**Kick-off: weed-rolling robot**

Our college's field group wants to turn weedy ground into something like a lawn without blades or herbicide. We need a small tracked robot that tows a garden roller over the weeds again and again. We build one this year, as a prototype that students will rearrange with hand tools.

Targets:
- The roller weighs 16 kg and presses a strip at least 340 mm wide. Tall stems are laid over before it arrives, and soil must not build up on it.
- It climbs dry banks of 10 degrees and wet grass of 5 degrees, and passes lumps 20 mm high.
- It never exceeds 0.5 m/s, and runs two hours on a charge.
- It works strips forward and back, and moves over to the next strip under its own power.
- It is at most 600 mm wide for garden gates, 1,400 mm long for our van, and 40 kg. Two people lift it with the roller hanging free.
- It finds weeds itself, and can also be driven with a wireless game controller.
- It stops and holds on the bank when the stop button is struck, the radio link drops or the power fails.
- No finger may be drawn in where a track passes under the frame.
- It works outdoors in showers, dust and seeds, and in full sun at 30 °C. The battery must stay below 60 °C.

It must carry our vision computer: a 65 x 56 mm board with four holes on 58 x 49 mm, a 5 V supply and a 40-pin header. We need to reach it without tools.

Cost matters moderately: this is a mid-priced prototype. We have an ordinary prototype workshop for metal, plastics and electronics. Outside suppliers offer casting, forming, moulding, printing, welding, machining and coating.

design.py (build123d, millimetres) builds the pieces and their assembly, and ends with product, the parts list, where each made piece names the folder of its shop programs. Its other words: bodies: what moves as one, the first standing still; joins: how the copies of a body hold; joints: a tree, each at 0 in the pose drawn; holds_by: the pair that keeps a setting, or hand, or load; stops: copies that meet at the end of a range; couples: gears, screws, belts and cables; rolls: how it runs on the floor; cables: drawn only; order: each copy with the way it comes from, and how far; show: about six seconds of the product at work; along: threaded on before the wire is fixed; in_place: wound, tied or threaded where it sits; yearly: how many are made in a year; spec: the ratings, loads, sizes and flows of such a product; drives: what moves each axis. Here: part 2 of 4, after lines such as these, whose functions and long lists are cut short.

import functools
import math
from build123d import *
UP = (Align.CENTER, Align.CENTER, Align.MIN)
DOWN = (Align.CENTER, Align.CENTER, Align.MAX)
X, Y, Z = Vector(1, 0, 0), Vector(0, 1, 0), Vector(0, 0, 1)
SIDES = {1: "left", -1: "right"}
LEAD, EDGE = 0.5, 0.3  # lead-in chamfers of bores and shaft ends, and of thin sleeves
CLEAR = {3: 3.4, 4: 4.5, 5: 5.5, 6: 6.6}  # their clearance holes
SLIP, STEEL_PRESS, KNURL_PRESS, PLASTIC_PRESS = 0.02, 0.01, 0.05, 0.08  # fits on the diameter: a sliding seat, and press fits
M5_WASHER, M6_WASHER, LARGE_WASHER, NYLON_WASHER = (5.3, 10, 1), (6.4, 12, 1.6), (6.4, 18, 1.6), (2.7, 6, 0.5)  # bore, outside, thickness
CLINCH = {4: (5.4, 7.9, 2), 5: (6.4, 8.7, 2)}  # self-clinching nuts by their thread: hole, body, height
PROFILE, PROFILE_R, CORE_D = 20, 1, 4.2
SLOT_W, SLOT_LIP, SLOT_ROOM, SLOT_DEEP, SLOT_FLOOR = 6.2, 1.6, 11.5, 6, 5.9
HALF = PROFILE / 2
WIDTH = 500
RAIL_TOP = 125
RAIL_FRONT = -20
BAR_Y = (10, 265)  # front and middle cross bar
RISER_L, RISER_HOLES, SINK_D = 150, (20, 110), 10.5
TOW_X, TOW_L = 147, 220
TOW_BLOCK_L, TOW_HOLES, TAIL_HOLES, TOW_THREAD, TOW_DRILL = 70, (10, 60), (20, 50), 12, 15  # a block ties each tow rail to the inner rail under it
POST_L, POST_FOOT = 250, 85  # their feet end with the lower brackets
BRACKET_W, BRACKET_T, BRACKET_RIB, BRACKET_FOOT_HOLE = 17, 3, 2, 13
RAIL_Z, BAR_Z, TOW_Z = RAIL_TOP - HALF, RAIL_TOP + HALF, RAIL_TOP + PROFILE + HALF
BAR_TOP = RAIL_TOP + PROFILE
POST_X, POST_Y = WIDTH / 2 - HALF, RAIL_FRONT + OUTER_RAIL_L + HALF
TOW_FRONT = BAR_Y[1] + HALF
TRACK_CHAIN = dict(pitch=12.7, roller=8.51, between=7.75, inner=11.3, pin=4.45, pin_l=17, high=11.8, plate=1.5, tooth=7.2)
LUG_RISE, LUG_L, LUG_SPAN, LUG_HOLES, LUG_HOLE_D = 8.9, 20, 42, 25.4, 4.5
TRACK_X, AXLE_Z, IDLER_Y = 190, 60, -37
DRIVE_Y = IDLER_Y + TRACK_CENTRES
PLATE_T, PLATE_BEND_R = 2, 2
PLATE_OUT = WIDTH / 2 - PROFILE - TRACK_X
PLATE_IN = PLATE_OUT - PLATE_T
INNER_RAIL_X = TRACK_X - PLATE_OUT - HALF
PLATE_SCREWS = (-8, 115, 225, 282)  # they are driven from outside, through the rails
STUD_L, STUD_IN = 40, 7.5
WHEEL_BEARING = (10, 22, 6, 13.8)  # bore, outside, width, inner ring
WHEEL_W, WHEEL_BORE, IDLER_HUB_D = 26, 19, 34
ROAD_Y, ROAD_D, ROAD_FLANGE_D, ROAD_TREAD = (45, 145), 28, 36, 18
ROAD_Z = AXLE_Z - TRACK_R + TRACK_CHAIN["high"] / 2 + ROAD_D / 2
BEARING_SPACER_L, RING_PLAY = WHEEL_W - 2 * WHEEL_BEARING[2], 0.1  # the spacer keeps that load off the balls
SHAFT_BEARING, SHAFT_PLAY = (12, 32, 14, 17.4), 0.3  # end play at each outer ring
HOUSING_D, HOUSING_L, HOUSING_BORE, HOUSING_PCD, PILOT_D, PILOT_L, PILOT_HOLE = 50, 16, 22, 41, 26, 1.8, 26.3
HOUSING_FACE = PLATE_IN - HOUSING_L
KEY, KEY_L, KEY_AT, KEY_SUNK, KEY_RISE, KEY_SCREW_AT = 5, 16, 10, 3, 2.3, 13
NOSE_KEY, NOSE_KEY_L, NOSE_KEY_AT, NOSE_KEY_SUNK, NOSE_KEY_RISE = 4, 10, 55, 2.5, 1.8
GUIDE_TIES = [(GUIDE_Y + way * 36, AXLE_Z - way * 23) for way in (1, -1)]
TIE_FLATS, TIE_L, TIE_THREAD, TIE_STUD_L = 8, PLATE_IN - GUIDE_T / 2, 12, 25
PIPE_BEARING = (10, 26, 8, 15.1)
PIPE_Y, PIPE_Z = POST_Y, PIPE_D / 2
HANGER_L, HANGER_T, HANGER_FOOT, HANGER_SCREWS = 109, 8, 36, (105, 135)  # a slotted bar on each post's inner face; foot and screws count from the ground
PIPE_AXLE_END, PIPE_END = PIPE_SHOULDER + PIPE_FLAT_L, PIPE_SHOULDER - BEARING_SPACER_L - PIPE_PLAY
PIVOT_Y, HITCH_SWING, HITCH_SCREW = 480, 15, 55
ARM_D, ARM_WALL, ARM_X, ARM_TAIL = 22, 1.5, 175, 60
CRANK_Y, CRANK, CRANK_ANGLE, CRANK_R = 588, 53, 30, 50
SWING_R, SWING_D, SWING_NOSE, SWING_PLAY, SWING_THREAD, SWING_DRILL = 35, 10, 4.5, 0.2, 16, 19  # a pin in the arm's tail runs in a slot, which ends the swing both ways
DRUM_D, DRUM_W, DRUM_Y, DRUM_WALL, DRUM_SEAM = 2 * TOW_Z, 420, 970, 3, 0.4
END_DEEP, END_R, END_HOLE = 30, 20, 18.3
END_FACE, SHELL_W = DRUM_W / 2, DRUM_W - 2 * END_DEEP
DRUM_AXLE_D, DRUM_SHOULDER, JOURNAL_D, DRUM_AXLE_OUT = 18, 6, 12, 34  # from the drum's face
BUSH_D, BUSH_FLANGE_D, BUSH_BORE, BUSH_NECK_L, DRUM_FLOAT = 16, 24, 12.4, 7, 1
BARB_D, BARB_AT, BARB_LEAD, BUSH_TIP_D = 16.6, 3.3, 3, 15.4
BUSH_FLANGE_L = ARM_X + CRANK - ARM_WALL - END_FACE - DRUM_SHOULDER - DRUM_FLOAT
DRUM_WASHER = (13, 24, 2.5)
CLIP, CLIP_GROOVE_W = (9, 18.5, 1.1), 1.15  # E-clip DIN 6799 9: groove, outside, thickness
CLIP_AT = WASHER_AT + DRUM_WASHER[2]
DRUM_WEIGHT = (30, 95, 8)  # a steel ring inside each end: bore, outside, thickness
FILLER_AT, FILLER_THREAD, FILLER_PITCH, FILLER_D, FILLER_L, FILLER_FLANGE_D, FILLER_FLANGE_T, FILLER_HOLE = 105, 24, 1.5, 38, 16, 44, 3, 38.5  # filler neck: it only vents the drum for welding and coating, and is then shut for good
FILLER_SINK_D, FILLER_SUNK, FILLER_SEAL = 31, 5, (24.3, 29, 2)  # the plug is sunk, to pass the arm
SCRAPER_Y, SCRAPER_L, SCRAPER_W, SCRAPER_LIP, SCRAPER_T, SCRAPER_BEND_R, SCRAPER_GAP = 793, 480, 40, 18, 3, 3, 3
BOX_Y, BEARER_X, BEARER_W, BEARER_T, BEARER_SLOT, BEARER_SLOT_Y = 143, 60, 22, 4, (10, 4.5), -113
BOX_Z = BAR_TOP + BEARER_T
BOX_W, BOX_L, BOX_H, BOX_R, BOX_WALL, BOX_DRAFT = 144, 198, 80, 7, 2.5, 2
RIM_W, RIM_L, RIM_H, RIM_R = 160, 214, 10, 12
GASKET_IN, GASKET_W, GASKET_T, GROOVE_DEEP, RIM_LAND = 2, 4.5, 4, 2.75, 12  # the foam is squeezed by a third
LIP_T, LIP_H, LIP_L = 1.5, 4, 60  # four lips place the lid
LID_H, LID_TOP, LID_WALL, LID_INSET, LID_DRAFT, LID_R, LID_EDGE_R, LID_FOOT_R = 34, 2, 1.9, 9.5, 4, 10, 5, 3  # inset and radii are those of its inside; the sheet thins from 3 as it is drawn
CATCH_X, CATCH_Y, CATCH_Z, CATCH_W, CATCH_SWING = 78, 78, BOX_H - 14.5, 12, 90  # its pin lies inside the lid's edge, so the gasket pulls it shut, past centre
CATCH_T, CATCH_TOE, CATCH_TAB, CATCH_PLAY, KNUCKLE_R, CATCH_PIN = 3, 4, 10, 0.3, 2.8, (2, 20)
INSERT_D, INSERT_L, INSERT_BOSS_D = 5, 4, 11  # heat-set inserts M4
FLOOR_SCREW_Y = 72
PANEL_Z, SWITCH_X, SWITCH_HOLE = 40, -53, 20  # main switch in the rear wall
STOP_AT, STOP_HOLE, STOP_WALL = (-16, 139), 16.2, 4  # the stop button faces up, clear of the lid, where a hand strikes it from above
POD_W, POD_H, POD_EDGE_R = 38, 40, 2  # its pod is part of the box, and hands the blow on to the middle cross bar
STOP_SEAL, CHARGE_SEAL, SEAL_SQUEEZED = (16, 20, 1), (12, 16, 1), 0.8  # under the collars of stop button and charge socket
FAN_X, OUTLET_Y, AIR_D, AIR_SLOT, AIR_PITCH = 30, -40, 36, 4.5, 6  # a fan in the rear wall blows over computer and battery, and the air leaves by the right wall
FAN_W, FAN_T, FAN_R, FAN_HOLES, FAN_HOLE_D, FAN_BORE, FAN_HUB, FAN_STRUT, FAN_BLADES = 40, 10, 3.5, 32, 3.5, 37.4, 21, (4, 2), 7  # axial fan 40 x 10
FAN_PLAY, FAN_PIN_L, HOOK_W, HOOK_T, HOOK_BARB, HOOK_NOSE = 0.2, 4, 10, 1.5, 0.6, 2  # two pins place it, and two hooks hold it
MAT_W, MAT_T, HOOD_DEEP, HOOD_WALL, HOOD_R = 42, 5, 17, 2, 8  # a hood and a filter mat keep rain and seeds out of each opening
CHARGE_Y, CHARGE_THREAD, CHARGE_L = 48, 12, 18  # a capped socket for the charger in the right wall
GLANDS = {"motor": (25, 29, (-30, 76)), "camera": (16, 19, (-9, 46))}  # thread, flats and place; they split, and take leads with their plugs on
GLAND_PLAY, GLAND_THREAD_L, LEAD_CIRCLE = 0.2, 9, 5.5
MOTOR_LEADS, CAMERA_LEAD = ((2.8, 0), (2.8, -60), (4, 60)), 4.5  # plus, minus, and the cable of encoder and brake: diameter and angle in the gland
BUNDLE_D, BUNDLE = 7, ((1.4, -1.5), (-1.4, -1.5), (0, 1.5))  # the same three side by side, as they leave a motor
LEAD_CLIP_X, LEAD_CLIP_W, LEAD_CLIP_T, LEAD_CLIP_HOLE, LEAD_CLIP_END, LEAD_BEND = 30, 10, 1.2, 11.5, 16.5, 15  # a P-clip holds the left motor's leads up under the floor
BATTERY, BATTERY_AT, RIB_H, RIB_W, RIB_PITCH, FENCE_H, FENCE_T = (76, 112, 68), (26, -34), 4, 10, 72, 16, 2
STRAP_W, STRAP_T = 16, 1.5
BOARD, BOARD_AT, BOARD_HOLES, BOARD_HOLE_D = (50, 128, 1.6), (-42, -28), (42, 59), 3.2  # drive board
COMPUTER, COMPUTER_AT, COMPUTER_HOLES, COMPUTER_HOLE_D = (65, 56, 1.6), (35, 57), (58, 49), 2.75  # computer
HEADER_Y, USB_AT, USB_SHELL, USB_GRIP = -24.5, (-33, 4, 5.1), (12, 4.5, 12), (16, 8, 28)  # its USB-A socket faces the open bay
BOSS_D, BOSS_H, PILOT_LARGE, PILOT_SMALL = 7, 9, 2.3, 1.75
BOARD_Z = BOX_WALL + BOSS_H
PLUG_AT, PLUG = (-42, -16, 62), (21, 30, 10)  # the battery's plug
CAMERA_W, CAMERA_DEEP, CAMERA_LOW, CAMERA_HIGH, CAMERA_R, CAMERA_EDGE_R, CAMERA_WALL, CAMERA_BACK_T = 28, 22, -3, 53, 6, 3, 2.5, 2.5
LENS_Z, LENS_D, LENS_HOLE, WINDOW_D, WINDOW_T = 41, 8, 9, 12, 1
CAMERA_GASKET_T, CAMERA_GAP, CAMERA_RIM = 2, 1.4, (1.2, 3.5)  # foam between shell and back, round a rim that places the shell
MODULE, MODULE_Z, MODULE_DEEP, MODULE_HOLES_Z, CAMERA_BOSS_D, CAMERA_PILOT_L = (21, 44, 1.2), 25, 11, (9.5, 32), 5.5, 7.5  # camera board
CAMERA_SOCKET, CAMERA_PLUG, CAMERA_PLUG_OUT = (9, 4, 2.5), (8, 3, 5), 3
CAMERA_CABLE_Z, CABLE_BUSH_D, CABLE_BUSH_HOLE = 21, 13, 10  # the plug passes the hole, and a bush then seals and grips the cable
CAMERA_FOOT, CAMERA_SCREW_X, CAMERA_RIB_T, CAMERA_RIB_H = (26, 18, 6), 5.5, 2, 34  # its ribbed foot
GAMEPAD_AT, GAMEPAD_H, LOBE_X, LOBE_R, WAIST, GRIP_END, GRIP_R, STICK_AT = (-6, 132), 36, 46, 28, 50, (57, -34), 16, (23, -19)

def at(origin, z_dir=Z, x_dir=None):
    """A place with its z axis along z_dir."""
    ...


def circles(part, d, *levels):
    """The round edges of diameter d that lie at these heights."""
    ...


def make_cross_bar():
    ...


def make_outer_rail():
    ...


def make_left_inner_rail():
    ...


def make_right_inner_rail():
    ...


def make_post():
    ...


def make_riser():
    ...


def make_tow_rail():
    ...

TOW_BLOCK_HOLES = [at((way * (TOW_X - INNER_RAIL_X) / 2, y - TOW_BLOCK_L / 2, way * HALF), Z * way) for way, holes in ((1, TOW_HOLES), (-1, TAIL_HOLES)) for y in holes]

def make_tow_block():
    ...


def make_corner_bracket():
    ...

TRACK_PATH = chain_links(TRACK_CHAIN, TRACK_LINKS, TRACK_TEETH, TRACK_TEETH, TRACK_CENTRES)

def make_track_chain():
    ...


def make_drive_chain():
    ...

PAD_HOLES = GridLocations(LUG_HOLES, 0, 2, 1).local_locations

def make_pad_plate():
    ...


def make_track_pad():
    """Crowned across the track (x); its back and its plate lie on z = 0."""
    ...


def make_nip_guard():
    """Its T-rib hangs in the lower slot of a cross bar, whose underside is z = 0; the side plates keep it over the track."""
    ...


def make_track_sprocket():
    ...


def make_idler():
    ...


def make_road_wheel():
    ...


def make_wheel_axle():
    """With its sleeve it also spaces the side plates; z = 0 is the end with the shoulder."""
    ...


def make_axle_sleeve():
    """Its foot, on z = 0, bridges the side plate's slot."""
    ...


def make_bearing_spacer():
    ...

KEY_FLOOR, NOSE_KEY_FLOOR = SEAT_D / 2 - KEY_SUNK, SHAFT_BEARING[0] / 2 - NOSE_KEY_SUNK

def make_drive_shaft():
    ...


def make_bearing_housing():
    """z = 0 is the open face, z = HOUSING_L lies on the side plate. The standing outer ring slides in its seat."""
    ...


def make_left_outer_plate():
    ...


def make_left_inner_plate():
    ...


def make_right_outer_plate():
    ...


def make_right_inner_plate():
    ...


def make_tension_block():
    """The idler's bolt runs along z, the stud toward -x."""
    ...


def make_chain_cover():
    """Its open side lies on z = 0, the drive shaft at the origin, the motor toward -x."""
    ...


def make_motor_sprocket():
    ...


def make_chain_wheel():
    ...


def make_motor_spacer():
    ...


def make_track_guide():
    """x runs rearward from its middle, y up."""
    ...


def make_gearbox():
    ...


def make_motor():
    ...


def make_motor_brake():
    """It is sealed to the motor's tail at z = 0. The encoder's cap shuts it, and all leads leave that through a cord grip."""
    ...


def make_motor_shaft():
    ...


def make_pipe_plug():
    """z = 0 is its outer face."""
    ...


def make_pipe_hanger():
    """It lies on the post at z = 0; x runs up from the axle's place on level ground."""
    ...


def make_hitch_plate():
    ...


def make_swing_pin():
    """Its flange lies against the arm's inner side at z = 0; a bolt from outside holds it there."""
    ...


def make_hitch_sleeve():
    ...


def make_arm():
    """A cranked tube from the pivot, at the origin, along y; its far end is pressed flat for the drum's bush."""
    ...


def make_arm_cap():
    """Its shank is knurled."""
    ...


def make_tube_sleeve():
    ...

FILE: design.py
def drum_end(filler):
    """Its inner face lies on z = 0, and its rim points to +z."""
    with BuildPart() as end:
        with Locations((0, 0, -DRUM_WALL)):
            Cylinder(DRUM_D / 2, END_DEEP, align=UP)
        fillet(end.edges().group_by(Axis.Z)[0], END_R)
        with BuildPart(mode=Mode.SUBTRACT) as room:
            Cylinder(DRUM_D / 2 - DRUM_WALL, END_DEEP, align=UP)
            fillet(room.edges().group_by(Axis.Z)[0], END_R - DRUM_WALL)
        Hole(END_HOLE / 2)
        if filler:
            with Locations((FILLER_AT, 0)):
                Hole(FILLER_HOLE / 2)
    return end.part


def make_drum_end():
    return drum_end(False)


def make_drum_filler_end():
    return drum_end(True)


def make_drum_weight():
    """Its face on z = 0 is welded to the inside of a drum end."""
    return ring(*DRUM_WEIGHT)


def make_drum_axle():
    end = END_FACE + DRUM_AXLE_OUT
    with BuildPart() as axle:
        Cylinder(DRUM_AXLE_D / 2, 2 * (END_FACE + DRUM_SHOULDER))
        Cylinder(JOURNAL_D / 2, 2 * end)
        chamfer(circles(axle.part, JOURNAL_D, -end, end), 2 * LEAD)
        chamfer(circles(axle.part, DRUM_AXLE_D, -END_FACE - DRUM_SHOULDER, END_FACE + DRUM_SHOULDER), LEAD)
        with Locations(*[at((0, 0, s * (END_FACE + CLIP_AT)), Z * s) for s in SIDES]):
            add(ring(CLIP[0], DRUM_AXLE_D, CLIP_GROOVE_W), mode=Mode.SUBTRACT)
    return axle.part


def make_filler_neck():
    with BuildPart() as neck:
        Cylinder(FILLER_FLANGE_D / 2, FILLER_FLANGE_T, align=UP)
        Cylinder(FILLER_D / 2, FILLER_L, align=DOWN)
        chamfer(circles(neck.part, FILLER_D, -FILLER_L), 2 * LEAD)
        with Locations((0, 0, FILLER_FLANGE_T)):
            CounterBoreHole(FILLER_THREAD / 2, FILLER_SINK_D / 2, FILLER_SUNK)  # M24 x 1.5
    return neck.part


def make_drum_bush():
    """z = 0 lies on the inside of the arm's flat end; a barb snaps out behind it."""
    with BuildPart() as bush:
        Cylinder(BUSH_FLANGE_D / 2, BUSH_FLANGE_L, align=DOWN)
        Cylinder((BUSH_D + PLASTIC_PRESS) / 2, BARB_AT, align=UP)
        with BuildSketch(Plane.XZ):
            Polygon((0, BARB_AT), (BARB_D / 2, BARB_AT), (BARB_D / 2, BUSH_NECK_L - BARB_LEAD), (BUSH_TIP_D / 2, BUSH_NECK_L), (0, BUSH_NECK_L), align=None)
        revolve(axis=Axis.Z)
        Hole(BUSH_BORE / 2)
        chamfer(circles(bush.part, BUSH_BORE, -BUSH_FLANGE_L) + circles(bush.part, BUSH_FLANGE_D, -BUSH_FLANGE_L), LEAD)
    return bush.part


# ---------------------------------------------------------------- box and camera

BEARER_HOLES = [y - BOX_Y for y in BAR_Y]
FLOOR_SCREWS = [(s * BEARER_X, t * FLOOR_SCREW_Y) for s in SIDES for t in SIDES]
LEAD_CLIP = at((LEAD_CLIP_X, GLANDS["motor"][2][1], 0), -Z, -Y)
INSERTS = [Vector(place) for place in FLOOR_SCREWS] + [(LEAD_CLIP * Pos(LEAD_CLIP_HOLE, 0)).position]
CATCHES = [(s, at((s * CATCH_X, t * CATCH_Y, CATCH_Z), Y * -s, X * s)) for s in SIDES for t in SIDES]  # x outward, y up
BOARD_SCREWS = [(s * BOARD_HOLES[0] / 2, t * BOARD_HOLES[1]) for s in SIDES for t in (-1, 0, 1)]
COMPUTER_SCREWS = [(s * COMPUTER_HOLES[0] / 2, t * COMPUTER_HOLES[1] / 2) for s in SIDES for t in SIDES]
PANEL_T, PANEL_OUT = BOX_WALL * math.cos(math.radians(BOX_DRAFT)), Y.rotate(Axis.X, -BOX_DRAFT)


def on_rear_wall(x):
    return at((x, BOX_L / 2 + PANEL_Z * math.tan(math.radians(BOX_DRAFT)), PANEL_Z), PANEL_OUT)


def on_right_wall(y):
    return at((-BOX_W / 2 - PANEL_Z * math.tan(math.radians(BOX_DRAFT)), y, PANEL_Z), PANEL_OUT.rotate(Axis.Z, 90))


CHARGE, INLET, OUTLET, POD_TOP = on_right_wall(CHARGE_Y), on_rear_wall(FAN_X), on_right_wall(OUTLET_Y), Pos(*STOP_AT, POD_H)
FAN = INLET * Pos(0, 0, -PANEL_T - FAN_T)


def rim_ring(inset, wide):
    with BuildSketch() as ring:
        RectangleRounded(RIM_W - 2 * inset, RIM_L - 2 * inset, RIM_R - inset)
        RectangleRounded(RIM_W - 2 * (inset + wide), RIM_L - 2 * (inset + wide), RIM_R - inset - wide, mode=Mode.SUBTRACT)
    return ring.sketch


def tapered(wide, long, radius, low, high, draft):
    """A block with round corners, wide x long at z = 0, that grows upward by the draft."""
    with BuildPart() as block:
        for z in (low, high):
            grow = z * math.tan(math.radians(draft))
            with BuildSketch(Plane.XY.offset(z)):
                RectangleRounded(wide + 2 * grow, long + 2 * grow, radius + grow)
        loft(ruled=True)
    return block.part


def make_box_bearer():
    with BuildPart() as bearer:
        with BuildSketch():
            with Locations((0, sum(BEARER_HOLES) / 2)):
                RectangleRounded(BEARER_W, BAR_Y[1] - BAR_Y[0] + PROFILE, 3)
            with Locations((0, BEARER_SLOT_Y)):
                SlotOverall(*BEARER_SLOT, mode=Mode.SUBTRACT)
        extrude(amount=-BEARER_T)
        with Locations(*[(0, y) for y in BEARER_HOLES]):
            Hole(CLEAR[5] / 2)
        with GridLocations(0, 2 * FLOOR_SCREW_Y, 1, 2):
            Hole(CLEAR[4] / 2)
    return bearer.part


def catch_cheek():
    """One of the two lugs between wall and rim that carry a catch's pin."""
    wall, rim = BOX_W / 2 - CATCH_X + 1, BOX_H - RIM_H - CATCH_Z
    with BuildPart() as cheek:
        with BuildSketch():
            Circle(KNUCKLE_R)
            Polygon((wall, -2 * KNUCKLE_R), (0, -KNUCKLE_R), (KNUCKLE_R, 0), (RIM_W / 2 - CATCH_X, rim), (wall, rim), align=None)
            Circle(CATCH_PIN[0] / 2, mode=Mode.SUBTRACT)
        extrude(amount=(CATCH_PIN[1] - CATCH_W) / 2 - CATCH_PLAY)
    return cheek.part


def stop_pod(wall, top):
    """The stop button's pod, less walls of these thicknesses; it runs forward into the box."""
    with BuildPart() as pod:
        with BuildSketch(Plane.XY.offset(wall)):
            with Locations(STOP_AT):
                Circle(POD_W / 2 - wall)
                Rectangle(POD_W - 2 * wall, STOP_AT[1] - BOX_L / 2 + 2 * BOX_WALL, align=(Align.CENTER, Align.MAX))
        extrude(amount=POD_H - wall - top)
        fillet(pod.edges().group_by(Axis.Z)[-1], POD_EDGE_R)
    return pod.part


def air_hood():
    """It stands on a wall at z = 0 and opens downward, toward +y; two ribs and a ledge keep the mat against the wall."""
    wide = MAT_W + 2 * HOOD_WALL
    with BuildPart() as hood:
        Box(wide, wide, HOOD_DEEP, align=UP)
        fillet(hood.edges().group_by(Axis.Z)[-1].sort_by(Axis.Y)[0], HOOD_R)
        with BuildPart(mode=Mode.SUBTRACT) as room:
            with Locations((0, HOOD_WALL)):
                Box(MAT_W, wide, HOOD_DEEP - HOOD_WALL, align=UP)
            fillet(room.edges().group_by(Axis.Z)[-1].sort_by(Axis.Y)[0], HOOD_R - HOOD_WALL)
        with Locations(*[(s * (MAT_W - HOOD_WALL) / 2, 0, MAT_T) for s in SIDES]):
            Box(HOOD_WALL, wide, HOOD_WALL, align=UP)
        with Locations((0, (MAT_W + HOOD_WALL) / 2)):
            Box(wide, HOOD_WALL, HOOD_WALL, align=UP)
        Box(wide, wide, BOX_WALL / 2, align=DOWN)
    return hood.part


def air_slots():
    with BuildPart() as slots:
        with BuildSketch():
            with GridLocations(AIR_PITCH, 0, AIR_D // AIR_PITCH, 1):
                Rectangle(AIR_SLOT, AIR_D)
            Circle(AIR_D / 2, mode=Mode.INTERSECT)
        extrude(amount=-PANEL_T - FAN_PLAY)
    return slots.part


def fan_holder():
    """Two hooks and two pins round the fan, which lies between z = 0 and the wall at z = FAN_T."""
    inside, root = FAN_W / 2 + FAN_PLAY, FAN_T + BOX_WALL / 2
    barb = FAN_W / 2 - HOOK_BARB
    with BuildPart() as holder:
        with BuildSketch(Plane.XZ):
            Polygon((inside, root), (inside, 0), (barb, 0), (barb, -LEAD), (inside, -HOOK_NOSE), (inside + HOOK_T, -HOOK_NOSE), (inside + HOOK_T, root), align=None)
            mirror(about=Plane.YZ)
        extrude(amount=HOOK_W / 2, both=True)
        with Locations(*[(s * FAN_HOLES / 2, s * FAN_HOLES / 2, FAN_T - FAN_PIN_L) for s in SIDES]):
            Cylinder(FAN_HOLE_D / 2 - FAN_PLAY, FAN_PIN_L + BOX_WALL / 2, align=UP)
    return holder.part


def make_box():
    with BuildPart() as box:
        add(tapered(BOX_W, BOX_L, BOX_R, 0, BOX_H, BOX_DRAFT))
        add(stop_pod(0, 0))
        with Locations((STOP_AT[0], BEARER_HOLES[1])):
            Box(POD_W, PROFILE, BEARER_T, align=DOWN)  # the pod's foot
        with BuildSketch(Plane.XY.offset(BOX_H)):
            RectangleRounded(RIM_W, RIM_L, RIM_R)
        extrude(amount=-RIM_H)
        with Locations(*[place * Pos(0, 0, z) for _, place in CATCHES for z in (CATCH_W / 2 + CATCH_PLAY, -CATCH_PIN[1] / 2)]):
            add(catch_cheek())
        add(tapered(BOX_W - 2 * BOX_WALL, BOX_L - 2 * BOX_WALL, BOX_R - BOX_WALL, BOX_WALL, BOX_H, BOX_DRAFT), mode=Mode.SUBTRACT)
        add(stop_pod(BOX_WALL, STOP_WALL), mode=Mode.SUBTRACT)
        with BuildSketch(Plane.XY.offset(BOX_H)):
            RectangleRounded(RIM_W, RIM_L, RIM_R)
            RectangleRounded(RIM_W - 2 * RIM_LAND, RIM_L - 2 * RIM_LAND, BOX_WALL, mode=Mode.SUBTRACT)
        extrude(amount=-RIM_H / 2)
        with BuildSketch(Plane.XY.offset(BOX_H)):
            with GridLocations(RIM_W - 2 * RIM_LAND + LIP_T, 0, 2, 1):
                Rectangle(LIP_T, LIP_L)
            with GridLocations(0, RIM_L - 2 * RIM_LAND + LIP_T, 1, 2):
                Rectangle(LIP_L, LIP_T)
        extrude(amount=LIP_H)
        extrude(Pos(0, 0, BOX_H) * rim_ring(GASKET_IN - 0.3, GASKET_W + 0.6), amount=-GROOVE_DEEP, mode=Mode.SUBTRACT)
        with Locations((*BATTERY_AT, BOX_WALL)):  # the battery's cradle, with a way for the strap
            Box(BATTERY[0] + 2 * FENCE_T + 0.6, BATTERY[1] + 2 * FENCE_T + 0.6, FENCE_H, align=UP)
            Box(BATTERY[0] + 0.6, BATTERY[1] + 0.6, FENCE_H, align=UP, mode=Mode.SUBTRACT)
            Box(STRAP_W + 2, BATTERY[1] + 2 * FENCE_T + 1, FENCE_H, align=UP, mode=Mode.SUBTRACT)
            with GridLocations(0, RIB_PITCH, 1, 2):
                Box(BATTERY[0] + FENCE_T, RIB_W, RIB_H, align=UP)
                Box(STRAP_W + 2, RIB_W, STRAP_T + 0.3, align=UP, mode=Mode.SUBTRACT)
        for middle, screws, pilot in ((BOARD_AT, BOARD_SCREWS, PILOT_LARGE), (COMPUTER_AT, COMPUTER_SCREWS, PILOT_SMALL)):
            with Locations(*[(middle[0] + x, middle[1] + y, BOX_WALL) for x, y in screws]):
                Cylinder(BOSS_D / 2, BOSS_H, align=UP)
                Cylinder(pilot / 2, BOSS_H, align=UP, mode=Mode.SUBTRACT)
        with Locations(*INSERTS):  # blind bosses keep the floor tight
            Cylinder(INSERT_BOSS_D / 2, BOX_WALL + RIB_H, align=UP)
            Cylinder(INSERT_D / 2, INSERT_L + 1, align=UP, mode=Mode.SUBTRACT)
        for d, _, place in GLANDS.values():
            with Locations(place):
                Hole((d + GLAND_PLAY) / 2, BOX_WALL)
        with Locations(INLET, OUTLET):
            add(air_hood())
            add(air_slots(), mode=Mode.SUBTRACT)
        add(FAN * fan_holder())
        for place, d in ((POD_TOP, STOP_HOLE), (on_rear_wall(SWITCH_X), SWITCH_HOLE), (CHARGE, CHARGE_THREAD + GLAND_PLAY)):
            with Locations(place):
                Hole(d / 2, 2 * BOX_WALL)
    return box.part


def make_filter_mat():
    with BuildPart() as mat:
        with BuildSketch():
            RectangleRounded(MAT_W, MAT_W, HOOD_WALL)
        extrude(amount=MAT_T)
    return mat.part


def make_lid_gasket():
    with BuildPart() as gasket:
        extrude(rim_ring(GASKET_IN, GASKET_W), amount=GASKET_T)
    return gasket.part


def lid_form(skin=0, top=0):
    """The lid's forming tool on its base plate, with a skin of these thicknesses."""
    inset = LID_INSET - skin
    with BuildPart() as form:
        add(tapered(RIM_W - 2 * inset, RIM_L - 2 * inset, LID_R + skin, 0, LID_H - LID_TOP + top, -LID_DRAFT))
        fillet(form.edges().group_by(Axis.Z)[-1], LID_EDGE_R + skin)
        with Locations((0, 0, skin)):
            Box(RIM_W + 2 * RIM_LAND, RIM_L + 2 * RIM_LAND, RIM_H, align=DOWN)
        fillet(form.faces().filter_by(Plane.XY).sort_by(Axis.Z)[1].inner_wires()[0].edges(), LID_FOOT_R - skin)
    return form.part


def make_lid():
    with BuildPart() as lid:
        with BuildSketch():
            RectangleRounded(RIM_W, RIM_L, RIM_R)
        extrude(amount=LID_H + 1)
        add(lid_form(LID_WALL, LID_TOP), mode=Mode.INTERSECT)
        add(lid_form(), mode=Mode.SUBTRACT)
    return lid.part


def make_catch():
    """It turns about z; its toe lies on the lid's flange, a thumb presses the tab down to open it, and its heel then meets the wall."""
    edge, flange = RIM_W / 2 - CATCH_X, BOX_H + LID_WALL - CATCH_Z
    inside, toe, top = edge + CATCH_PLAY, edge - CATCH_TOE, flange + CATCH_T
    back = inside + CATCH_T
    heel = CATCH_X - BOX_W / 2 - (CATCH_Z - back) * math.tan(math.radians(BOX_DRAFT))
    with BuildPart() as catch:
        with BuildSketch():
            Polygon((0, -KNUCKLE_R), (back, -heel), (back, flange - CATCH_T), (CATCH_TAB, top - 2), (CATCH_TAB, top), (toe, top), (toe, flange + 1), (toe + 2, flange),
                    (inside, flange), (inside, KNUCKLE_R), (0, KNUCKLE_R), align=None)
            Circle(KNUCKLE_R)
            Circle((CATCH_PIN[0] + CATCH_PLAY) / 2, mode=Mode.SUBTRACT)
        extrude(amount=CATCH_W / 2, both=True)
    return catch.part


def make_battery():
    with BuildPart() as battery:
        Box(*BATTERY, align=UP)
        fillet(battery.edges(), 5)
    return battery.part


def make_battery_strap():
    """A loop along y round the battery and under the cradle's ribs; z = 0 is the floor of the box."""
    high = RIB_H + BATTERY[2] + STRAP_T
    with BuildPart() as strap:
        with BuildSketch(Plane.YZ):
            with Locations((0, (high + 0.3) / 2)):
                RectangleRounded(BATTERY[1] + 2 * STRAP_T, high - 0.3, 5 + STRAP_T)
                RectangleRounded(BATTERY[1], high - 0.3 - 2 * STRAP_T, 5, mode=Mode.SUBTRACT)
        extrude(amount=STRAP_W / 2, both=True)
    return strap.part


def make_battery_plug():
    with BuildPart() as plug:
        Box(*PLUG)
        chamfer(plug.edges().filter_by(Axis.Y).group_by(Axis.X)[0], 3)  # the key
        with BuildSketch(Plane.XZ):
            Rectangle(2 * PLUG[0], 2 * PLUG[2])
            Rectangle(PLUG[0] - 4, PLUG[2] - 2, mode=Mode.SUBTRACT)
        extrude(amount=0.3, both=True, mode=Mode.SUBTRACT)  # where its halves meet
    return plug.part


def make_drive_board():
    with BuildPart() as board:
        with BuildSketch():
            Rectangle(*BOARD[:2])
            with Locations(*BOARD_SCREWS):
                Circle(BOARD_HOLE_D / 2, mode=Mode.SUBTRACT)
        extrude(amount=BOARD[2])
    return board.part


def make_computer():
    with BuildPart() as computer:
        with BuildSketch():
            RectangleRounded(*COMPUTER[:2], 3)
            with Locations(*COMPUTER_SCREWS):
                Circle(COMPUTER_HOLE_D / 2, mode=Mode.SUBTRACT)
        extrude(amount=COMPUTER[2])
        for x, y, *size in ((0, HEADER_Y, 51, 5, 8.5), (4, 0, 14, 14, 2.4), (21, -8, 13, 11, 1.6), (USB_AT[0] + 7, USB_AT[1], 14, 14, 7), (0, 22, 15, 11, 6)):  # header, processor, radio, USB, video
            with Locations((x, y, COMPUTER[2])):
                Box(*size, align=UP)
        with Locations(at(USB_AT, -X)):
            Box(USB_SHELL[0] + 0.2, USB_SHELL[1] + 0.2, USB_SHELL[2], align=DOWN, mode=Mode.SUBTRACT)
    return computer.part


def make_usb_plug():
    with BuildPart() as plug:
        Box(*USB_GRIP, align=UP)
        fillet(plug.edges().filter_by(Axis.Z), 2)
        Box(*USB_SHELL, align=DOWN)
    return plug.part


CAMERA_PLUG_AT = at((0, CAMERA_SOCKET[2] + CAMERA_PLUG_OUT - MODULE_DEEP, CAMERA_CABLE_Z), Y)  # where its wires leave


def camera_outline(inset=0.0):
    with BuildSketch(Plane.XZ) as outline:
        with Locations((0, (CAMERA_LOW + CAMERA_HIGH) / 2)):
            RectangleRounded(CAMERA_W - 2 * inset, CAMERA_HIGH - CAMERA_LOW - 2 * inset, CAMERA_R - inset)
    return outline.sketch


def make_camera_shell():
    seam, board = CAMERA_BACK_T + CAMERA_GAP, MODULE_DEEP + MODULE[2]
    with BuildPart() as shell:
        extrude(Pos(0, -seam) * camera_outline(), amount=CAMERA_DEEP - seam)
        fillet(shell.edges().group_by(Axis.Y)[0], CAMERA_EDGE_R)
        extrude(camera_outline(CAMERA_WALL), amount=CAMERA_DEEP - CAMERA_WALL, mode=Mode.SUBTRACT)
        with Locations(*[at((0, -board, z), -Y) for z in MODULE_HOLES_Z]):
            Cylinder(CAMERA_BOSS_D / 2, CAMERA_DEEP - CAMERA_WALL - board, align=UP)
            Cylinder(PILOT_SMALL / 2, CAMERA_PILOT_L, align=UP, mode=Mode.SUBTRACT)
        with Locations(at((0, -CAMERA_DEEP, LENS_Z), -Y)):
            CounterBoreHole(LENS_HOLE / 2, WINDOW_D / 2 + 0.2, WINDOW_T, CAMERA_WALL)
    return shell.part


def make_camera_window():
    with BuildPart() as window:
        Cylinder(WINDOW_D / 2, WINDOW_T, align=DOWN)
    return window.part


def make_camera_gasket():
    with BuildPart() as gasket:
        with BuildSketch():
            for inset, mode in ((0, Mode.ADD), (CAMERA_WALL, Mode.SUBTRACT)):
                RectangleRounded(CAMERA_W - 2 * inset, CAMERA_HIGH - CAMERA_LOW - 2 * inset, CAMERA_R - inset, mode=mode)
        extrude(amount=CAMERA_GASKET_T)
    return gasket.part


def make_camera_back():
    rim = CAMERA_WALL + 0.25
    with BuildPart() as back:
        extrude(camera_outline(rim), amount=CAMERA_BACK_T + CAMERA_RIM[1])
        extrude(camera_outline(rim + CAMERA_RIM[0]), amount=CAMERA_BACK_T + CAMERA_RIM[1], mode=Mode.SUBTRACT)
        extrude(camera_outline(), amount=CAMERA_BACK_T)
        wide, long, thick = CAMERA_FOOT
        with BuildSketch(Plane.YZ):
            Polygon((0, 0), (long, 0), (long, thick), (0, CAMERA_RIB_H), align=None)
        extrude(amount=wide / 2, both=True)
        with Locations((0, 0, thick)):
            Box(wide - 2 * CAMERA_RIB_T, long, CAMERA_RIB_H, align=(Align.CENTER, Align.MIN, Align.MIN), mode=Mode.SUBTRACT)
        with Locations(*[(s * CAMERA_SCREW_X, HALF, thick) for s in SIDES]):
            Hole(CLEAR[5] / 2, thick)
        with Locations(*[at((0, 0, z), -Y) for z in MODULE_HOLES_Z]):
            Cylinder(CAMERA_BOSS_D / 2, MODULE_DEEP, align=UP)
            Cylinder(1.25, MODULE_DEEP, align=UP, mode=Mode.SUBTRACT)
        with Locations(at((0, 0, CAMERA_CABLE_Z), Y)):
            Hole(CABLE_BUSH_HOLE / 2, CAMERA_BACK_T)
    return back.part


def make_camera_module():
    with BuildPart() as module:
        with Locations(at((0, -MODULE_DEEP, MODULE_Z), -Y)):
            Box(*MODULE, align=UP)
        with Locations(at((0, -MODULE_DEEP, LENS_Z), -Y)):
            Box(LENS_D + 2, LENS_D + 2, 6, align=UP)
            Cylinder(LENS_D / 2, CAMERA_DEEP - MODULE_DEEP - WINDOW_T - 0.5, align=UP)
        with Locations(at((0, -MODULE_DEEP, CAMERA_CABLE_Z), Y)):
            Box(*CAMERA_SOCKET, align=UP)
        with Locations(CAMERA_PLUG_AT):
            Box(*CAMERA_PLUG, align=DOWN, mode=Mode.SUBTRACT)
        with Locations(*[at((0, -MODULE_DEEP, z), Y) for z in MODULE_HOLES_Z]):
            Hole(1.2, MODULE[2])
    return module.part


def make_camera_plug():
    with BuildPart() as plug:
        Box(*CAMERA_PLUG, align=DOWN)
    return plug.part


def make_game_controller():
    with BuildPart() as pad:
        with BuildSketch(Plane.XY.offset(6)) as plan:
            Rectangle(2 * LOBE_X, WAIST)
            with GridLocations(2 * LOBE_X, 0, 2, 1):
                Circle(LOBE_R)
            with Locations(*[(s * STICK_AT[0], STICK_AT[1]) for s in SIDES]):
                Circle(GRIP_R)
            fillet([v for v in plan.vertices() if abs(v.X) < LOBE_X + 1], 8)
        extrude(amount=GAMEPAD_H - 6)
        fillet(pad.edges().group_by(Axis.Z)[-1] + pad.edges().group_by(Axis.Z)[0], 6)
        for s in SIDES:
            root, end = Vector(s * (LOBE_X + 4), -4, GRIP_R + 2), Vector(s * GRIP_END[0], GRIP_END[1], GRIP_R - 0.5)
            with BuildPart(mode=Mode.PRIVATE) as grip:
                Cylinder(GRIP_R, (end - root).length + GRIP_R, align=UP)
                fillet(grip.edges().group_by(Axis.Z)[-1], GRIP_R - 1)
            add(at(root, end - root, (end - root).cross(Z)) * grip.part)
            with Locations((s * LOBE_X, 0, GAMEPAD_H)):
                Cylinder(LOBE_R - 8, 2)  # the raised discs of cross key and buttons
            with Locations((s * STICK_AT[0], STICK_AT[1], GAMEPAD_H)):
                Cylinder(4, 8, align=UP)
                with Locations((0, 0, 8)):
                    Cone(9, 7.5, 4, align=UP)  # thumb stick
            with Locations((s * LOBE_X, LOBE_R - 2, GAMEPAD_H - 12)):
                Box(22, 10, 8)  # shoulder key
            with Locations((s * 12, 8, GAMEPAD_H)):
                Box(8, 5, 3)
        with Locations((-LOBE_X, 0, GAMEPAD_H)):
            Box(24, 8, 8)
            Box(8, 24, 8)
        with Locations((LOBE_X, 0, GAMEPAD_H)):
            with PolarLocations(11, 4):
                Cylinder(4.5, 8)
        with Locations((0, 6, 0)):
            Box(56, 28, 8, align=UP)  # the battery hatch, on which it lies
        split(bisect_by=Plane.XY)
    return pad.part


# ---------------------------------------------------------------- standard parts

def socket_screw(d, length, head_d, head_h, key, button=True):
    with BuildPart() as screw:
        Cylinder(d / 2, length, align=DOWN)
        chamfer(screw.edges().group_by(Axis.Z)[0], 0.1 * d)
        with BuildSketch(Plane.XZ):
            with BuildLine():
                rim = (head_d / 2, 0.15 * head_h if button else head_h - 0.5)
                top = (0.65 * key if button else head_d / 2 - 0.5, head_h)
                Polyline(top, (0, head_h), (0, 0), (head_d / 2, 0), rim)
                RadiusArc(rim, top, -0.55 * head_d)
            make_face()
        revolve(axis=Axis.Z)
        with BuildSketch(Plane.XY.offset(head_h)):
            RegularPolygon(key / 2, 6, major_radius=False)
        extrude(amount=-0.55 * head_h, mode=Mode.SUBTRACT)
    return screw.part


def button_screw(d, length):
    return socket_screw(d, length, *{4: (7.6, 2.2, 2.5), 5: (9.5, 2.75, 3), 6: (10.5, 3.3, 4)}[d])


def countersunk_screw(length):
    with BuildPart() as screw:
        Cylinder(6 / 2, length, align=DOWN)
        chamfer(screw.edges().group_by(Axis.Z)[0], 0.6)
        Cone(6 / 2, 13.44 / 2, 3.72, align=DOWN)
        add(Pos(0, 0, -2.5) * hexagon(4, 3), mode=Mode.SUBTRACT)
    return screw.part

def pan_screw(d, length, head_d, head_h):
    with BuildPart() as screw:
        Cylinder(head_d / 2, head_h, align=UP)
        fillet(screw.edges().group_by(Axis.Z)[-1], 0.5 * head_h)
        Cylinder(d / 2, length, align=DOWN)
        with Locations((0, 0, head_h)):
            Box(0.55 * head_d, 0.12 * head_d, head_h, mode=Mode.SUBTRACT)
            Box(0.12 * head_d, 0.55 * head_d, head_h, mode=Mode.SUBTRACT)
    return screw.part


def hexagon(flats, high):
    with BuildPart() as prism:
        with BuildSketch():
            RegularPolygon(flats / 2, 6, major_radius=False)
        extrude(amount=high)
    return prism.part


def hex_bolt(length):
    with BuildPart() as bolt:
        add(hexagon(10, 4))
        Cylinder(6 / 2, length, align=DOWN)
        chamfer(bolt.edges().group_by(Axis.Z)[0], 0.6)
    return bolt.part


def lock_nut(d, flats, body, high):
    with BuildPart() as nut:
        add(hexagon(flats, body))
        Cylinder(0.47 * flats, high, align=UP)
        Hole(d / 2)
    return nut.part


def ring(bore, outside, thick):
    with BuildPart() as washer:
        Cylinder(outside / 2, thick, align=UP)
        Hole(bore / 2)
    return washer.part


def stud(d, length, key=0):
    with BuildPart() as rod:
        Cylinder(d / 2, length, align=DOWN)
        chamfer(rod.edges().group_by(Axis.Z)[0], 0.12 * d)
        if key:
            add(Pos(0, 0, -0.4 * d) * hexagon(key, d), mode=Mode.SUBTRACT)
    return rod.part


def bearing_rings(bore, outside, wide, middle):
    return ring(bore, middle, wide), ring(middle + 0.2, outside, wide)


def make_slot_nut():
    """Hammer nut; its shoulders bear under the lips at z = 0, and the groove runs along x."""
    with BuildPart() as nut:
        Box(5.8, 10, 3.1, align=DOWN)
        chamfer(nut.edges().filter_by(Axis.X).group_by(Axis.Z)[0], 1)
        Box(5.8, 5.8, 1.3, align=UP)
        Hole(5 / 2)
    return nut.part


def clinch_nut(d):
    hole, body, high = CLINCH[d]
    with BuildPart() as nut:
        Cylinder(body / 2, high, align=UP)
        Cylinder(hole / 2, 0.9, align=DOWN)
        Hole(d / 2)
    return nut.part


def make_guide_spacer():
    with BuildPart() as spacer:
        add(hexagon(TIE_FLATS, TIE_L))
        with Locations((0, 0, 0), (0, 0, TIE_L - TIE_THREAD)):
            Cylinder(5 / 2, TIE_THREAD, align=UP, mode=Mode.SUBTRACT)
    return spacer.part


def make_catch_pin():
    d, length = CATCH_PIN
    with BuildPart() as pin:
        Cylinder(d / 2, length)
        chamfer(pin.edges().filter_by(GeomType.CIRCLE), 0.2)
        Hole(d / 2 - 0.4)
        Box(0.24, d, length, align=(Align.CENTER, Align.MIN, Align.CENTER), mode=Mode.SUBTRACT)
    return pin.part


def make_floor_insert():
    with BuildPart() as insert:
        Cylinder(INSERT_D / 2, INSERT_L, align=DOWN)
        Hole(4 / 2)
    return insert.part


def parallel_key(wide, long):
    with BuildPart() as key:
        with BuildSketch():
            SlotOverall(long, wide)
        extrude(amount=wide)
    return key.part


def make_drum_clip():
    groove, outside, thick = CLIP
    with BuildPart() as clip:
        add(ring(groove, outside, thick))
        with BuildSketch():
            Polygon((0, -0.42 * groove), (outside / 2, -0.55 * groove), (outside / 2, 0.55 * groove), (0, 0.42 * groove), align=None)
        extrude(amount=thick, mode=Mode.SUBTRACT)
    return clip.part


def make_cable_bush():
    """Its flange lies on z = 0, and its barb springs out behind the wall."""
    with BuildPart() as bush:
        Cylinder(CABLE_BUSH_D / 2, 2, align=UP)
        Cone(CABLE_BUSH_HOLE / 2, CAMERA_LEAD / 2 + 1, 6, align=UP)
        Cylinder(CABLE_BUSH_HOLE / 2, CAMERA_BACK_T, align=DOWN)
        with Locations((0, 0, -CAMERA_BACK_T)):
            Cone(CABLE_BUSH_HOLE / 2 - LEAD, CABLE_BUSH_HOLE / 2 + 0.7, 1.5, align=DOWN)
        Hole(CAMERA_LEAD / 2 + 0.05)
    return bush.part


def make_filler_plug():
    with BuildPart() as plug:
        Cylinder(FILLER_THREAD / 2, 14, align=DOWN)
        Cylinder(29 / 2, 4, align=UP)
        chamfer(plug.edges().group_by(Axis.Z)[-1] + plug.edges().group_by(Axis.Z)[0], LEAD)
        add(Pos(0, 0, -3.5) * hexagon(12, 8), mode=Mode.SUBTRACT)
    return plug.part


def gland(name, cables):
    """Its seal is closed round the cables; the sealing face lies on z = 0, the thread points to -z."""
    d, flats, _ = GLANDS[name]
    with BuildPart() as gland:
        add(hexagon(flats, 5.5))
        add(Pos(0, 0, 6.5) * hexagon(flats, 8))
        Cylinder(flats / 2 - 0.5, 23, align=UP)
        fillet(gland.edges().group_by(Axis.Z)[-1], 3)
        Cylinder(d / 2, GLAND_THREAD_L, align=DOWN)
        for wide, place in cables:
            with Locations(place):
                Hole(wide / 2 + 0.05)
    return gland.part


def lead_place(s, angle):
    return Vector(s * LEAD_CIRCLE, 0).rotate(Axis.Z, s * angle)


def make_motor_gland():
    """It hangs upside down under the floor."""
    return gland("motor", [(d, lead_place(s, -angle)) for s in SIDES for d, angle in MOTOR_LEADS])


def make_camera_gland():
    return gland("camera", [(CAMERA_LEAD, (0, 0))])


def plastic_nut(d, flats):
    with BuildPart() as nut:
        add(hexagon(flats, 5))
        Hole(d / 2)
    return nut.part


def make_lead_clip():
    """Its legs lie on z = 0 and point to +x; the leads run along y."""
    outside = BUNDLE_D / 2 + LEAD_CLIP_T
    with BuildPart() as clip:
        with BuildSketch(Plane.XZ):
            Rectangle(LEAD_CLIP_END, 2 * LEAD_CLIP_T, align=Align.MIN)
            with Locations((0, outside)):
                Circle(outside)
                Circle(BUNDLE_D / 2, mode=Mode.SUBTRACT)
        extrude(amount=LEAD_CLIP_W / 2, both=True)
        fillet(clip.edges().filter_by(Axis.Z).group_by(Axis.X)[-1], 4)
        with Locations((LEAD_CLIP_HOLE, 0)):
            Hole(CLEAR[4] / 2)
    return clip.part


def make_fan_frame():
    """It blows toward -z, out between the struts."""
    with BuildPart() as frame:
        with BuildSketch():
            RectangleRounded(FAN_W, FAN_W, FAN_R)
            Circle(FAN_BORE / 2, mode=Mode.SUBTRACT)
            with GridLocations(FAN_HOLES, FAN_HOLES, 2, 2):
                Circle(FAN_HOLE_D / 2, mode=Mode.SUBTRACT)
        extrude(amount=FAN_T)
        with BuildSketch():
            Circle(FAN_HUB / 2)
            with PolarLocations(0, 3, 60):
                Rectangle((FAN_BORE + 1) / 2, FAN_STRUT[0], align=(Align.MIN, Align.CENTER))
        extrude(amount=FAN_STRUT[1])
    return frame.part


def make_fan_rotor():
    low, high = FAN_STRUT[1] + 2 * FAN_PLAY, FAN_T - 1
    with BuildPart() as rotor:
        with Locations((0, 0, (low + high) / 2)):
            Cylinder(FAN_HUB / 2, high - low)
            with PolarLocations(FAN_BORE / 2 - 1, FAN_BLADES):  # flat blades
                with Locations(Rot(35, 0, 0)):
                    Box((FAN_BORE - FAN_HUB) / 2, 9, 0.8, align=(Align.MAX, Align.CENTER, Align.CENTER))
    return rotor.part


def make_charge_socket():
    """The sealing face lies on z = 0, the thread and the two tags point to -z."""
    with BuildPart() as socket:
        Cylinder(8, 2.5, align=UP)
        Cylinder(CHARGE_THREAD / 2, CHARGE_L - 4, align=DOWN)
        with GridLocations(5, 0, 2, 1):
            Box(0.5, 2.2, CHARGE_L, align=DOWN)
        with Locations((0, 0, 2.5)):
            Hole(6.3 / 2, 10)
    return socket.part


def make_charge_cap():
    with BuildPart() as cap:
        with Locations((0, 0, 2.5)):
            Cylinder(8, 2.5, align=UP)
            fillet(cap.edges().group_by(Axis.Z)[-1], 1)
            Cylinder(6.3 / 2, 4, align=DOWN)
        with Locations((0, -8, 3.5)):
            Box(5, 8, 1.5, align=UP)  # the tab by which it is pulled out
    return cap.part


def make_stop_body():
    with BuildPart() as body:
        Cylinder(10, 5, align=UP)
        fillet(body.edges().group_by(Axis.Z)[-1], 1.2)
        Cylinder(16 / 2, 9.5, align=DOWN)
        Cylinder(6.7, 5, align=UP, mode=Mode.SUBTRACT)  # the head's stem slides here
    return body.part


def make_stop_head():
    with BuildPart() as head:
        with Locations((0, 0, 13)):
            Cylinder(15, 14, align=UP)
        fillet(head.edges().group_by(Axis.Z)[-1], 7)
        fillet(head.edges().group_by(Axis.Z)[0], 1.5)
        with Locations((0, 0, 4)):
            Cylinder(6.6, 10, align=UP)
    return head.part


def make_stop_contacts():
    with BuildPart() as contacts:
        with Locations((0, 0, -9.5)):
            Box(20, 20, 6, align=DOWN)
            Box(17.3, 17.8, 18.5, align=DOWN)
        with Locations((0, 0, -28)):
            with GridLocations(8.8, 0, 2, 1):
                Box(2.8, 0.5, 6, align=DOWN)
    return contacts.part


def make_switch_body():
    r = SWITCH_HOLE / 2 - 0.15
    with BuildPart() as body:
        Cylinder(11.5, 2, align=UP)
        fillet(body.edges().group_by(Axis.Z)[-1], 1)
        Cylinder(r, 14, align=DOWN)
        with BuildSketch(Plane.XZ):
            Polygon((-r, -13), (r, -13), (r + 0.7, -PANEL_T), (-r - 0.7, -PANEL_T), align=None)
        extrude(amount=2, both=True)  # sprung wings
        Sphere(8.5, mode=Mode.SUBTRACT)
        with Locations((0, 0, -14)):
            with GridLocations(7, 0, 2, 1):
                Box(0.8, 4.8, 8, align=DOWN)
    return body.part


def make_switch_rocker():
    with BuildPart() as rocker:
        Sphere(8.3)
        with BuildSketch(Plane.YZ):
            Polygon((-9, -4), (9, -4), (9, 5), (0, 1.8), (-9, 1.8), align=None)
        extrude(amount=9, both=True, mode=Mode.INTERSECT)
    return rocker.part


# ---------------------------------------------------------------- places

def across(s, x, y, z, way=1):
    """On side s, x from the robot's middle, with z outward (way = 1) or inward, and x rearward."""
    return at((s * x, y, z), X * s * way, Y)


def on_track(s, x, y, z=AXLE_Z, way=1):
    return across(s, TRACK_X + x, y, z, way)


def chain_place(s, x):
    return at((s * (TRACK_X + x), DRIVE_Y, AXLE_Z), X, Y)


def copy_of(s, each=1, k=0):
    """The number of the k-th copy on side s, of a piece that has each copies a side."""
    return (1 - s) // 2 * each + k + 1


RAILS = [(s, name, s * (TRACK_X + way * (PLATE_OUT + HALF)), way) for s, side in SIDES.items() for name, way in ((f"Outer rail-{copy_of(s)}", 1), (f"{side.title()} inner rail-1", -1))]
WHEELS = [(s, y, z) for s in SIDES for y, z in ((IDLER_Y, AXLE_Z), *[(y, ROAD_Z) for y in ROAD_Y])]
BOX = Pos(0, BOX_Y, BOX_Z)
STOP, CHARGE_SOCKET = (BOX * place * Pos(0, 0, SEAL_SQUEEZED) for place in (POD_TOP, CHARGE))
CAMERA, USB = Pos(0, BAR_Y[0] - HALF, BAR_TOP), BOX * Pos(*COMPUTER_AT, BOARD_Z) * at(USB_AT, -X)
DRUM = {s: across(s, END_FACE, DRUM_Y, TOW_Z) for s in SIDES}

# Corner brackets: corner, the foot's way, the upright's way, the two profiles, and the way of the second one's groove. Those under and behind the bars
BAR_BRACKETS = [(Vector(x, y + way * HALF, RAIL_TOP), Y * way, Z, rail, f"Cross bar-{k + 1}", X) for k, y in enumerate(BAR_Y) for _, rail, x, side in RAILS for way in (-1, 1)
                if side > 0 or y + way * HALF < TOW_FRONT]
POST_BRACKETS = [(Vector(s * POST_X, POST_Y - HALF, RAIL_Z + way * HALF), -Y, Z * way, f"Outer rail-{copy_of(s)}", f"Post-{copy_of(s)}", Z) for s in SIDES for way in (1, -1)]
TOW_BRACKETS = [(Vector(s * (TOW_X - HALF), TOW_FRONT, TOW_Z), Y, X * -s, f"Tow rail-{copy_of(s)}", f"Riser-{copy_of(s)}", X) for s in SIDES]
BRACKETS = BAR_BRACKETS + POST_BRACKETS + TOW_BRACKETS
TOW_BLOCKS = [at((s * (TOW_X + INNER_RAIL_X) / 2, TOW_FRONT + TOW_BLOCK_L / 2, BAR_Z), Z, X * s) for s in SIDES]
SUNK = PROFILE - SLOT_DEEP + M5_WASHER[2]  # from a sunk screw's head to the profile's far face

# Slot fastenings by their screws: the place on the profile's face, the profile, and the thickness under the screw's head. Each screw goes right through its nut, and ends 1 above the slot's floor
SEATS = {
    "Bracket screw": [(at(c + up * HALF, foot, groove), second, BRACKET_T) for c, foot, up, _, second, groove in BRACKETS]
    + [(at(c + foot * BRACKET_FOOT_HOLE, up, foot), first, BRACKET_T) for c, foot, up, first, _, _ in BRACKETS],
    "Riser screw": [(at((s * (WIDTH / 2 - x), BAR_Y[1], BAR_TOP)), "Cross bar-2", SUNK) for s in SIDES for x in RISER_HOLES],
    "Bearer screw": [(at((s * BEARER_X, y, BAR_TOP)), f"Cross bar-{k + 1}", BEARER_T + M5_WASHER[2]) for s in SIDES for k, y in enumerate(BAR_Y)],
    "Camera foot screw": [(at((s * CAMERA_SCREW_X, BAR_Y[0], BAR_TOP)), "Cross bar-1", CAMERA_FOOT[2] + M5_WASHER[2]) for s in SIDES],
    "Pipe screw": [(at((s * (POST_X - HALF), POST_Y, z), X * -s, Z), f"Post-{copy_of(s)}", HANGER_T + M5_WASHER[2]) for s in SIDES for z in HANGER_SCREWS],
}
SLOT_NUTS = [seat for seats in SEATS.values() for seat in seats]
PADS = {s: [chain_place(s, 0) * link * at((0, LUG_RISE, 0), Y, Z) for link in TRACK_PATH[1::2]] for s in SIDES}
PAD_SCREWS = {s: [pad * hole * at((0, 0, -TRACK_CHAIN["plate"]), -Z) for pad in PADS[s] for hole in PAD_HOLES] for s in SIDES}


def heads(name):
    return [place * Pos(0, 0, thick) for place, _, thick in SEATS[name]]


def under(places):
    """The places of the washers under these heads."""
    return [place * Pos(0, 0, -M5_WASHER[2]) for place in places]


if __name__ == "__main__":
    cross_bar, outer_rail, post, riser, tow_rail, hitch_plate = make_cross_bar(), make_outer_rail(), make_post(), make_riser(), make_tow_rail(), make_hitch_plate()
    bracket, slot_nut, pad, block, cover = make_corner_bracket(), make_slot_nut(), make_track_pad(), make_tension_block(), make_chain_cover()
    track_chain, drive_chain, pad_plate, guide_spacer, bearing_spacer = make_track_chain(), make_drive_chain(), make_pad_plate(), make_guide_spacer(), make_bearing_spacer()
    sprocket, idler, road_wheel, axle, sleeve = make_track_sprocket(), make_idler(), make_road_wheel(), make_wheel_axle(), make_axle_sleeve()
    shaft, housing, key, pinion, chain_wheel = make_drive_shaft(), make_bearing_housing(), parallel_key(KEY, KEY_L), make_motor_sprocket(), make_chain_wheel()
    gearbox, motor, motor_shaft, plug, hanger = make_gearbox(), make_motor(), make_motor_shaft(), make_pipe_plug(), make_pipe_hanger()
    hitch_sleeve, arm, arm_cap, swing_pin, bush, clip = make_hitch_sleeve(), make_arm(), make_arm_cap(), make_swing_pin(), make_drum_bush(), make_drum_clip()
    tow_block, nose_key, spacer, guide, tube_sleeve = make_tow_block(), parallel_key(NOSE_KEY, NOSE_KEY_L), make_motor_spacer(), make_track_guide(), make_tube_sleeve()
    bearer, catch, catch_pin, insert = make_box_bearer(), make_catch(), make_catch_pin(), make_floor_insert()
    nip_guard, brake, mat, drum_weight = make_nip_guard(), make_motor_brake(), make_filter_mat(), make_drum_weight()
    wheel_rings, shaft_rings, pipe_rings = bearing_rings(*WHEEL_BEARING), bearing_rings(*SHAFT_BEARING), bearing_rings(*PIPE_BEARING)
    m4x6, m4x8, m4x10, m5x8, m5x10, m5x12, m5x14, m5x16, m6x12 = (button_screw(*size) for size in ((4, 6), (4, 8), (4, 10), (5, 8), (5, 10), (5, 12), (5, 14), (5, 16), (6, 12)))
    m5x18, m5x20, m5x25 = (socket_screw(5, length, 8.5, 5, 4, False) for length in (18, 20, 25))
    m6x16, m6x25, m6x35, m6x40, m6x65 = hex_bolt(16), hex_bolt(25), countersunk_screw(35), hex_bolt(40), hex_bolt(65)
    set_screw, tension_stud, guide_stud = stud(4, 5, 2), stud(5, STUD_L), stud(5, TIE_STUD_L)
    large_tapping, small_tapping, long_tapping = pan_screw(2.9, 9.5, 5.5, 2.4), pan_screw(2.2, 6.5, 4.2, 1.8), pan_screw(2.2, 19, 4.2, 1.8)
    nut_m5, nut_m6, clinch_m4, clinch_m5 = lock_nut(5, 8, 4.7, 6.2), lock_nut(6, 10, 5.2, 7), clinch_nut(4), clinch_nut(5)
    washer_m5, washer_m6, large_washer, drum_washer, nylon_washer = (ring(*sizes) for sizes in (M5_WASHER, M6_WASHER, LARGE_WASHER, DRUM_WASHER, NYLON_WASHER))
    wheel_bearings = [on_track(s, way * (WHEEL_W / 2 - WHEEL_BEARING[2]), y, z, way) for s, y, z in WHEELS for way in (1, -1)]
    housings = [on_track(s, way * HOUSING_FACE, DRIVE_Y, way=way) for s in SIDES for way in (1, -1)]
    blocks = [on_track(s, way * PLATE_OUT, IDLER_Y, way=way) for s in SIDES for way in (1, -1)]
    pipe_bearings = [across(s, PIPE_END - PIPE_BEARING[2], PIPE_Y, PIPE_Z) for s in SIDES]
    tow_screws = [place * hole * Pos(0, 0, SUNK) for place in TOW_BLOCKS for hole in TOW_BLOCK_HOLES]
    ties = [(s, way, *tie) for s in SIDES for way in (1, -1) for tie in GUIDE_TIES]
    hitch_nuts = [across(s, TOW_X - HALF, PIVOT_Y - ahead, TOW_Z, -1) for s in SIDES for ahead in (0, HITCH_SCREW)]
    swing_pins = [across(s, ARM_X - ARM_D / 2, PIVOT_Y - SWING_R, TOW_Z) for s in SIDES]
    scraper_holes = [Pos(s * (ARM_X + CRANK), SCRAPER_Y, TOW_Z - ARM_D / 2) for s in SIDES]
    filler, filler_seat = DRUM[-1] * Pos(FILLER_AT, 0), FILLER_FLANGE_T - FILLER_SUNK

    assembly = Compound(children=[
        *[at((-WIDTH / 2, y, BAR_Z), X) * cross_bar for y in BAR_Y],  # Cross bar
        *[at((x, RAIL_FRONT, RAIL_Z), Y, Z * s) * outer_rail for s, _, x, way in RAILS if way > 0],  # Outer rail
        at((INNER_RAIL_X, RAIL_FRONT, RAIL_Z), Y) * make_left_inner_rail(),  # Left inner rail-1
        at((-INNER_RAIL_X, RAIL_FRONT, RAIL_Z), Y) * make_right_inner_rail(),  # Right inner rail-1
        *[at((s * POST_X, POST_Y, POST_FOOT), Z, Y * -s) * post for s in SIDES],  # Post
        *[at((s * WIDTH / 2, BAR_Y[1], TOW_Z), X * -s, Y * -s) * riser for s in SIDES],  # Riser
        *[at((s * TOW_X, TOW_FRONT, TOW_Z), Y, -X) * tow_rail for s in SIDES],  # Tow rail
        *[place * tow_block for place in TOW_BLOCKS],  # Tow block
        *[place * m5x25 for place in tow_screws],  # Tow screw
        *[place * washer_m5 for place in under(tow_screws)],  # Tow washer
        *[at(corner, up, foot) * bracket for corner, foot, up, *_ in BRACKETS],  # Corner bracket
        *[place * Pos(0, 0, -SLOT_LIP) * slot_nut for place, _, _ in SLOT_NUTS],  # Slot nut
        *[place * m5x8 for place in heads("Bracket screw")],  # Bracket screw
        *[place * m5x20 for place in heads("Riser screw")],  # Riser screw
        *[place * washer_m5 for place in under(heads("Riser screw"))],  # Riser washer
        Pos(TRACK_X + PLATE_IN, 0) * make_left_outer_plate(),  # Left outer plate-1
        Pos(TRACK_X - PLATE_IN, 0) * make_left_inner_plate(),  # Left inner plate-1
        Pos(-TRACK_X - PLATE_IN, 0) * make_right_outer_plate(),  # Right outer plate-1
        Pos(PLATE_IN - TRACK_X, 0) * make_right_inner_plate(),  # Right inner plate-1
        *[on_track(s, way * (PLATE_OUT + PROFILE - SLOT_DEEP), y, RAIL_Z, way) * m5x18 for s, _, _, way in RAILS for y in PLATE_SCREWS],  # Plate screw
        *[on_track(s, way * PLATE_IN, y, RAIL_Z, -way) * clinch_m5 for s, _, _, way in RAILS for y in PLATE_SCREWS],  # Plate nut
        *[chain_place(s, 0) * track_chain for s in SIDES],  # Track chain
        *[place * pad for s in SIDES for place in PADS[s]],  # Track pad
        *[place * pad_plate for s in SIDES for place in PADS[s]],  # Pad plate
        *[place * m4x6 for s in SIDES for place in PAD_SCREWS[s]],  # Pad screw
        *[Pos(s * TRACK_X, y, RAIL_TOP) * nip_guard for y in BAR_Y for s in SIDES],  # Nip guard
        *[on_track(s, 0, DRIVE_Y) * sprocket for s in SIDES],  # Track sprocket
        *[on_track(s, 0, DRIVE_Y) * shaft for s in SIDES],  # Drive shaft
        *[on_track(s, 0, DRIVE_Y) * at((KEY_FLOOR, 0, KEY_AT), X, Z) * key for s in SIDES],  # Key
        *[on_track(s, 0, DRIVE_Y) * at((NOSE_KEY_FLOOR, 0, NOSE_KEY_AT), X, Z) * nose_key for s in SIDES],  # Nose key
        *[on_track(s, 0, DRIVE_Y) * at((KEY_FLOOR + KEY + 5, 0, KEY_SCREW_AT), X) * set_screw for s in SIDES],  # Key screw
        *[place * housing for place in housings],  # Bearing housing
        *[place * shaft_rings[0] for place in housings],  # Shaft bearing inner
        *[place * shaft_rings[1] for place in housings],  # Shaft bearing outer
        *[place * hole * Pos(0, 0, HOUSING_L + PLATE_T) * m4x10 for place in housings for hole in PolarLocations(HOUSING_PCD / 2, 3).local_locations],  # Housing screw
        *[on_track(s, 0, IDLER_Y) * Rot(0, 0, 180) * idler for s in SIDES],  # Idler
        *[on_track(s, 0, y, ROAD_Z) * road_wheel for s in SIDES for y in ROAD_Y],  # Road wheel
        *[on_track(s, PLATE_IN, y, z, -1) * axle for s, y, z in WHEELS],  # Wheel axle
        *[on_track(s, -PLATE_IN, y, z) * sleeve for s, y, z in WHEELS],  # Axle sleeve
        *[on_track(s, -BEARING_SPACER_L / 2, y, z) * bearing_spacer for s, y, z in WHEELS],  # Bearing spacer
        *[place * wheel_rings[0] for place in wheel_bearings],  # Wheel bearing inner
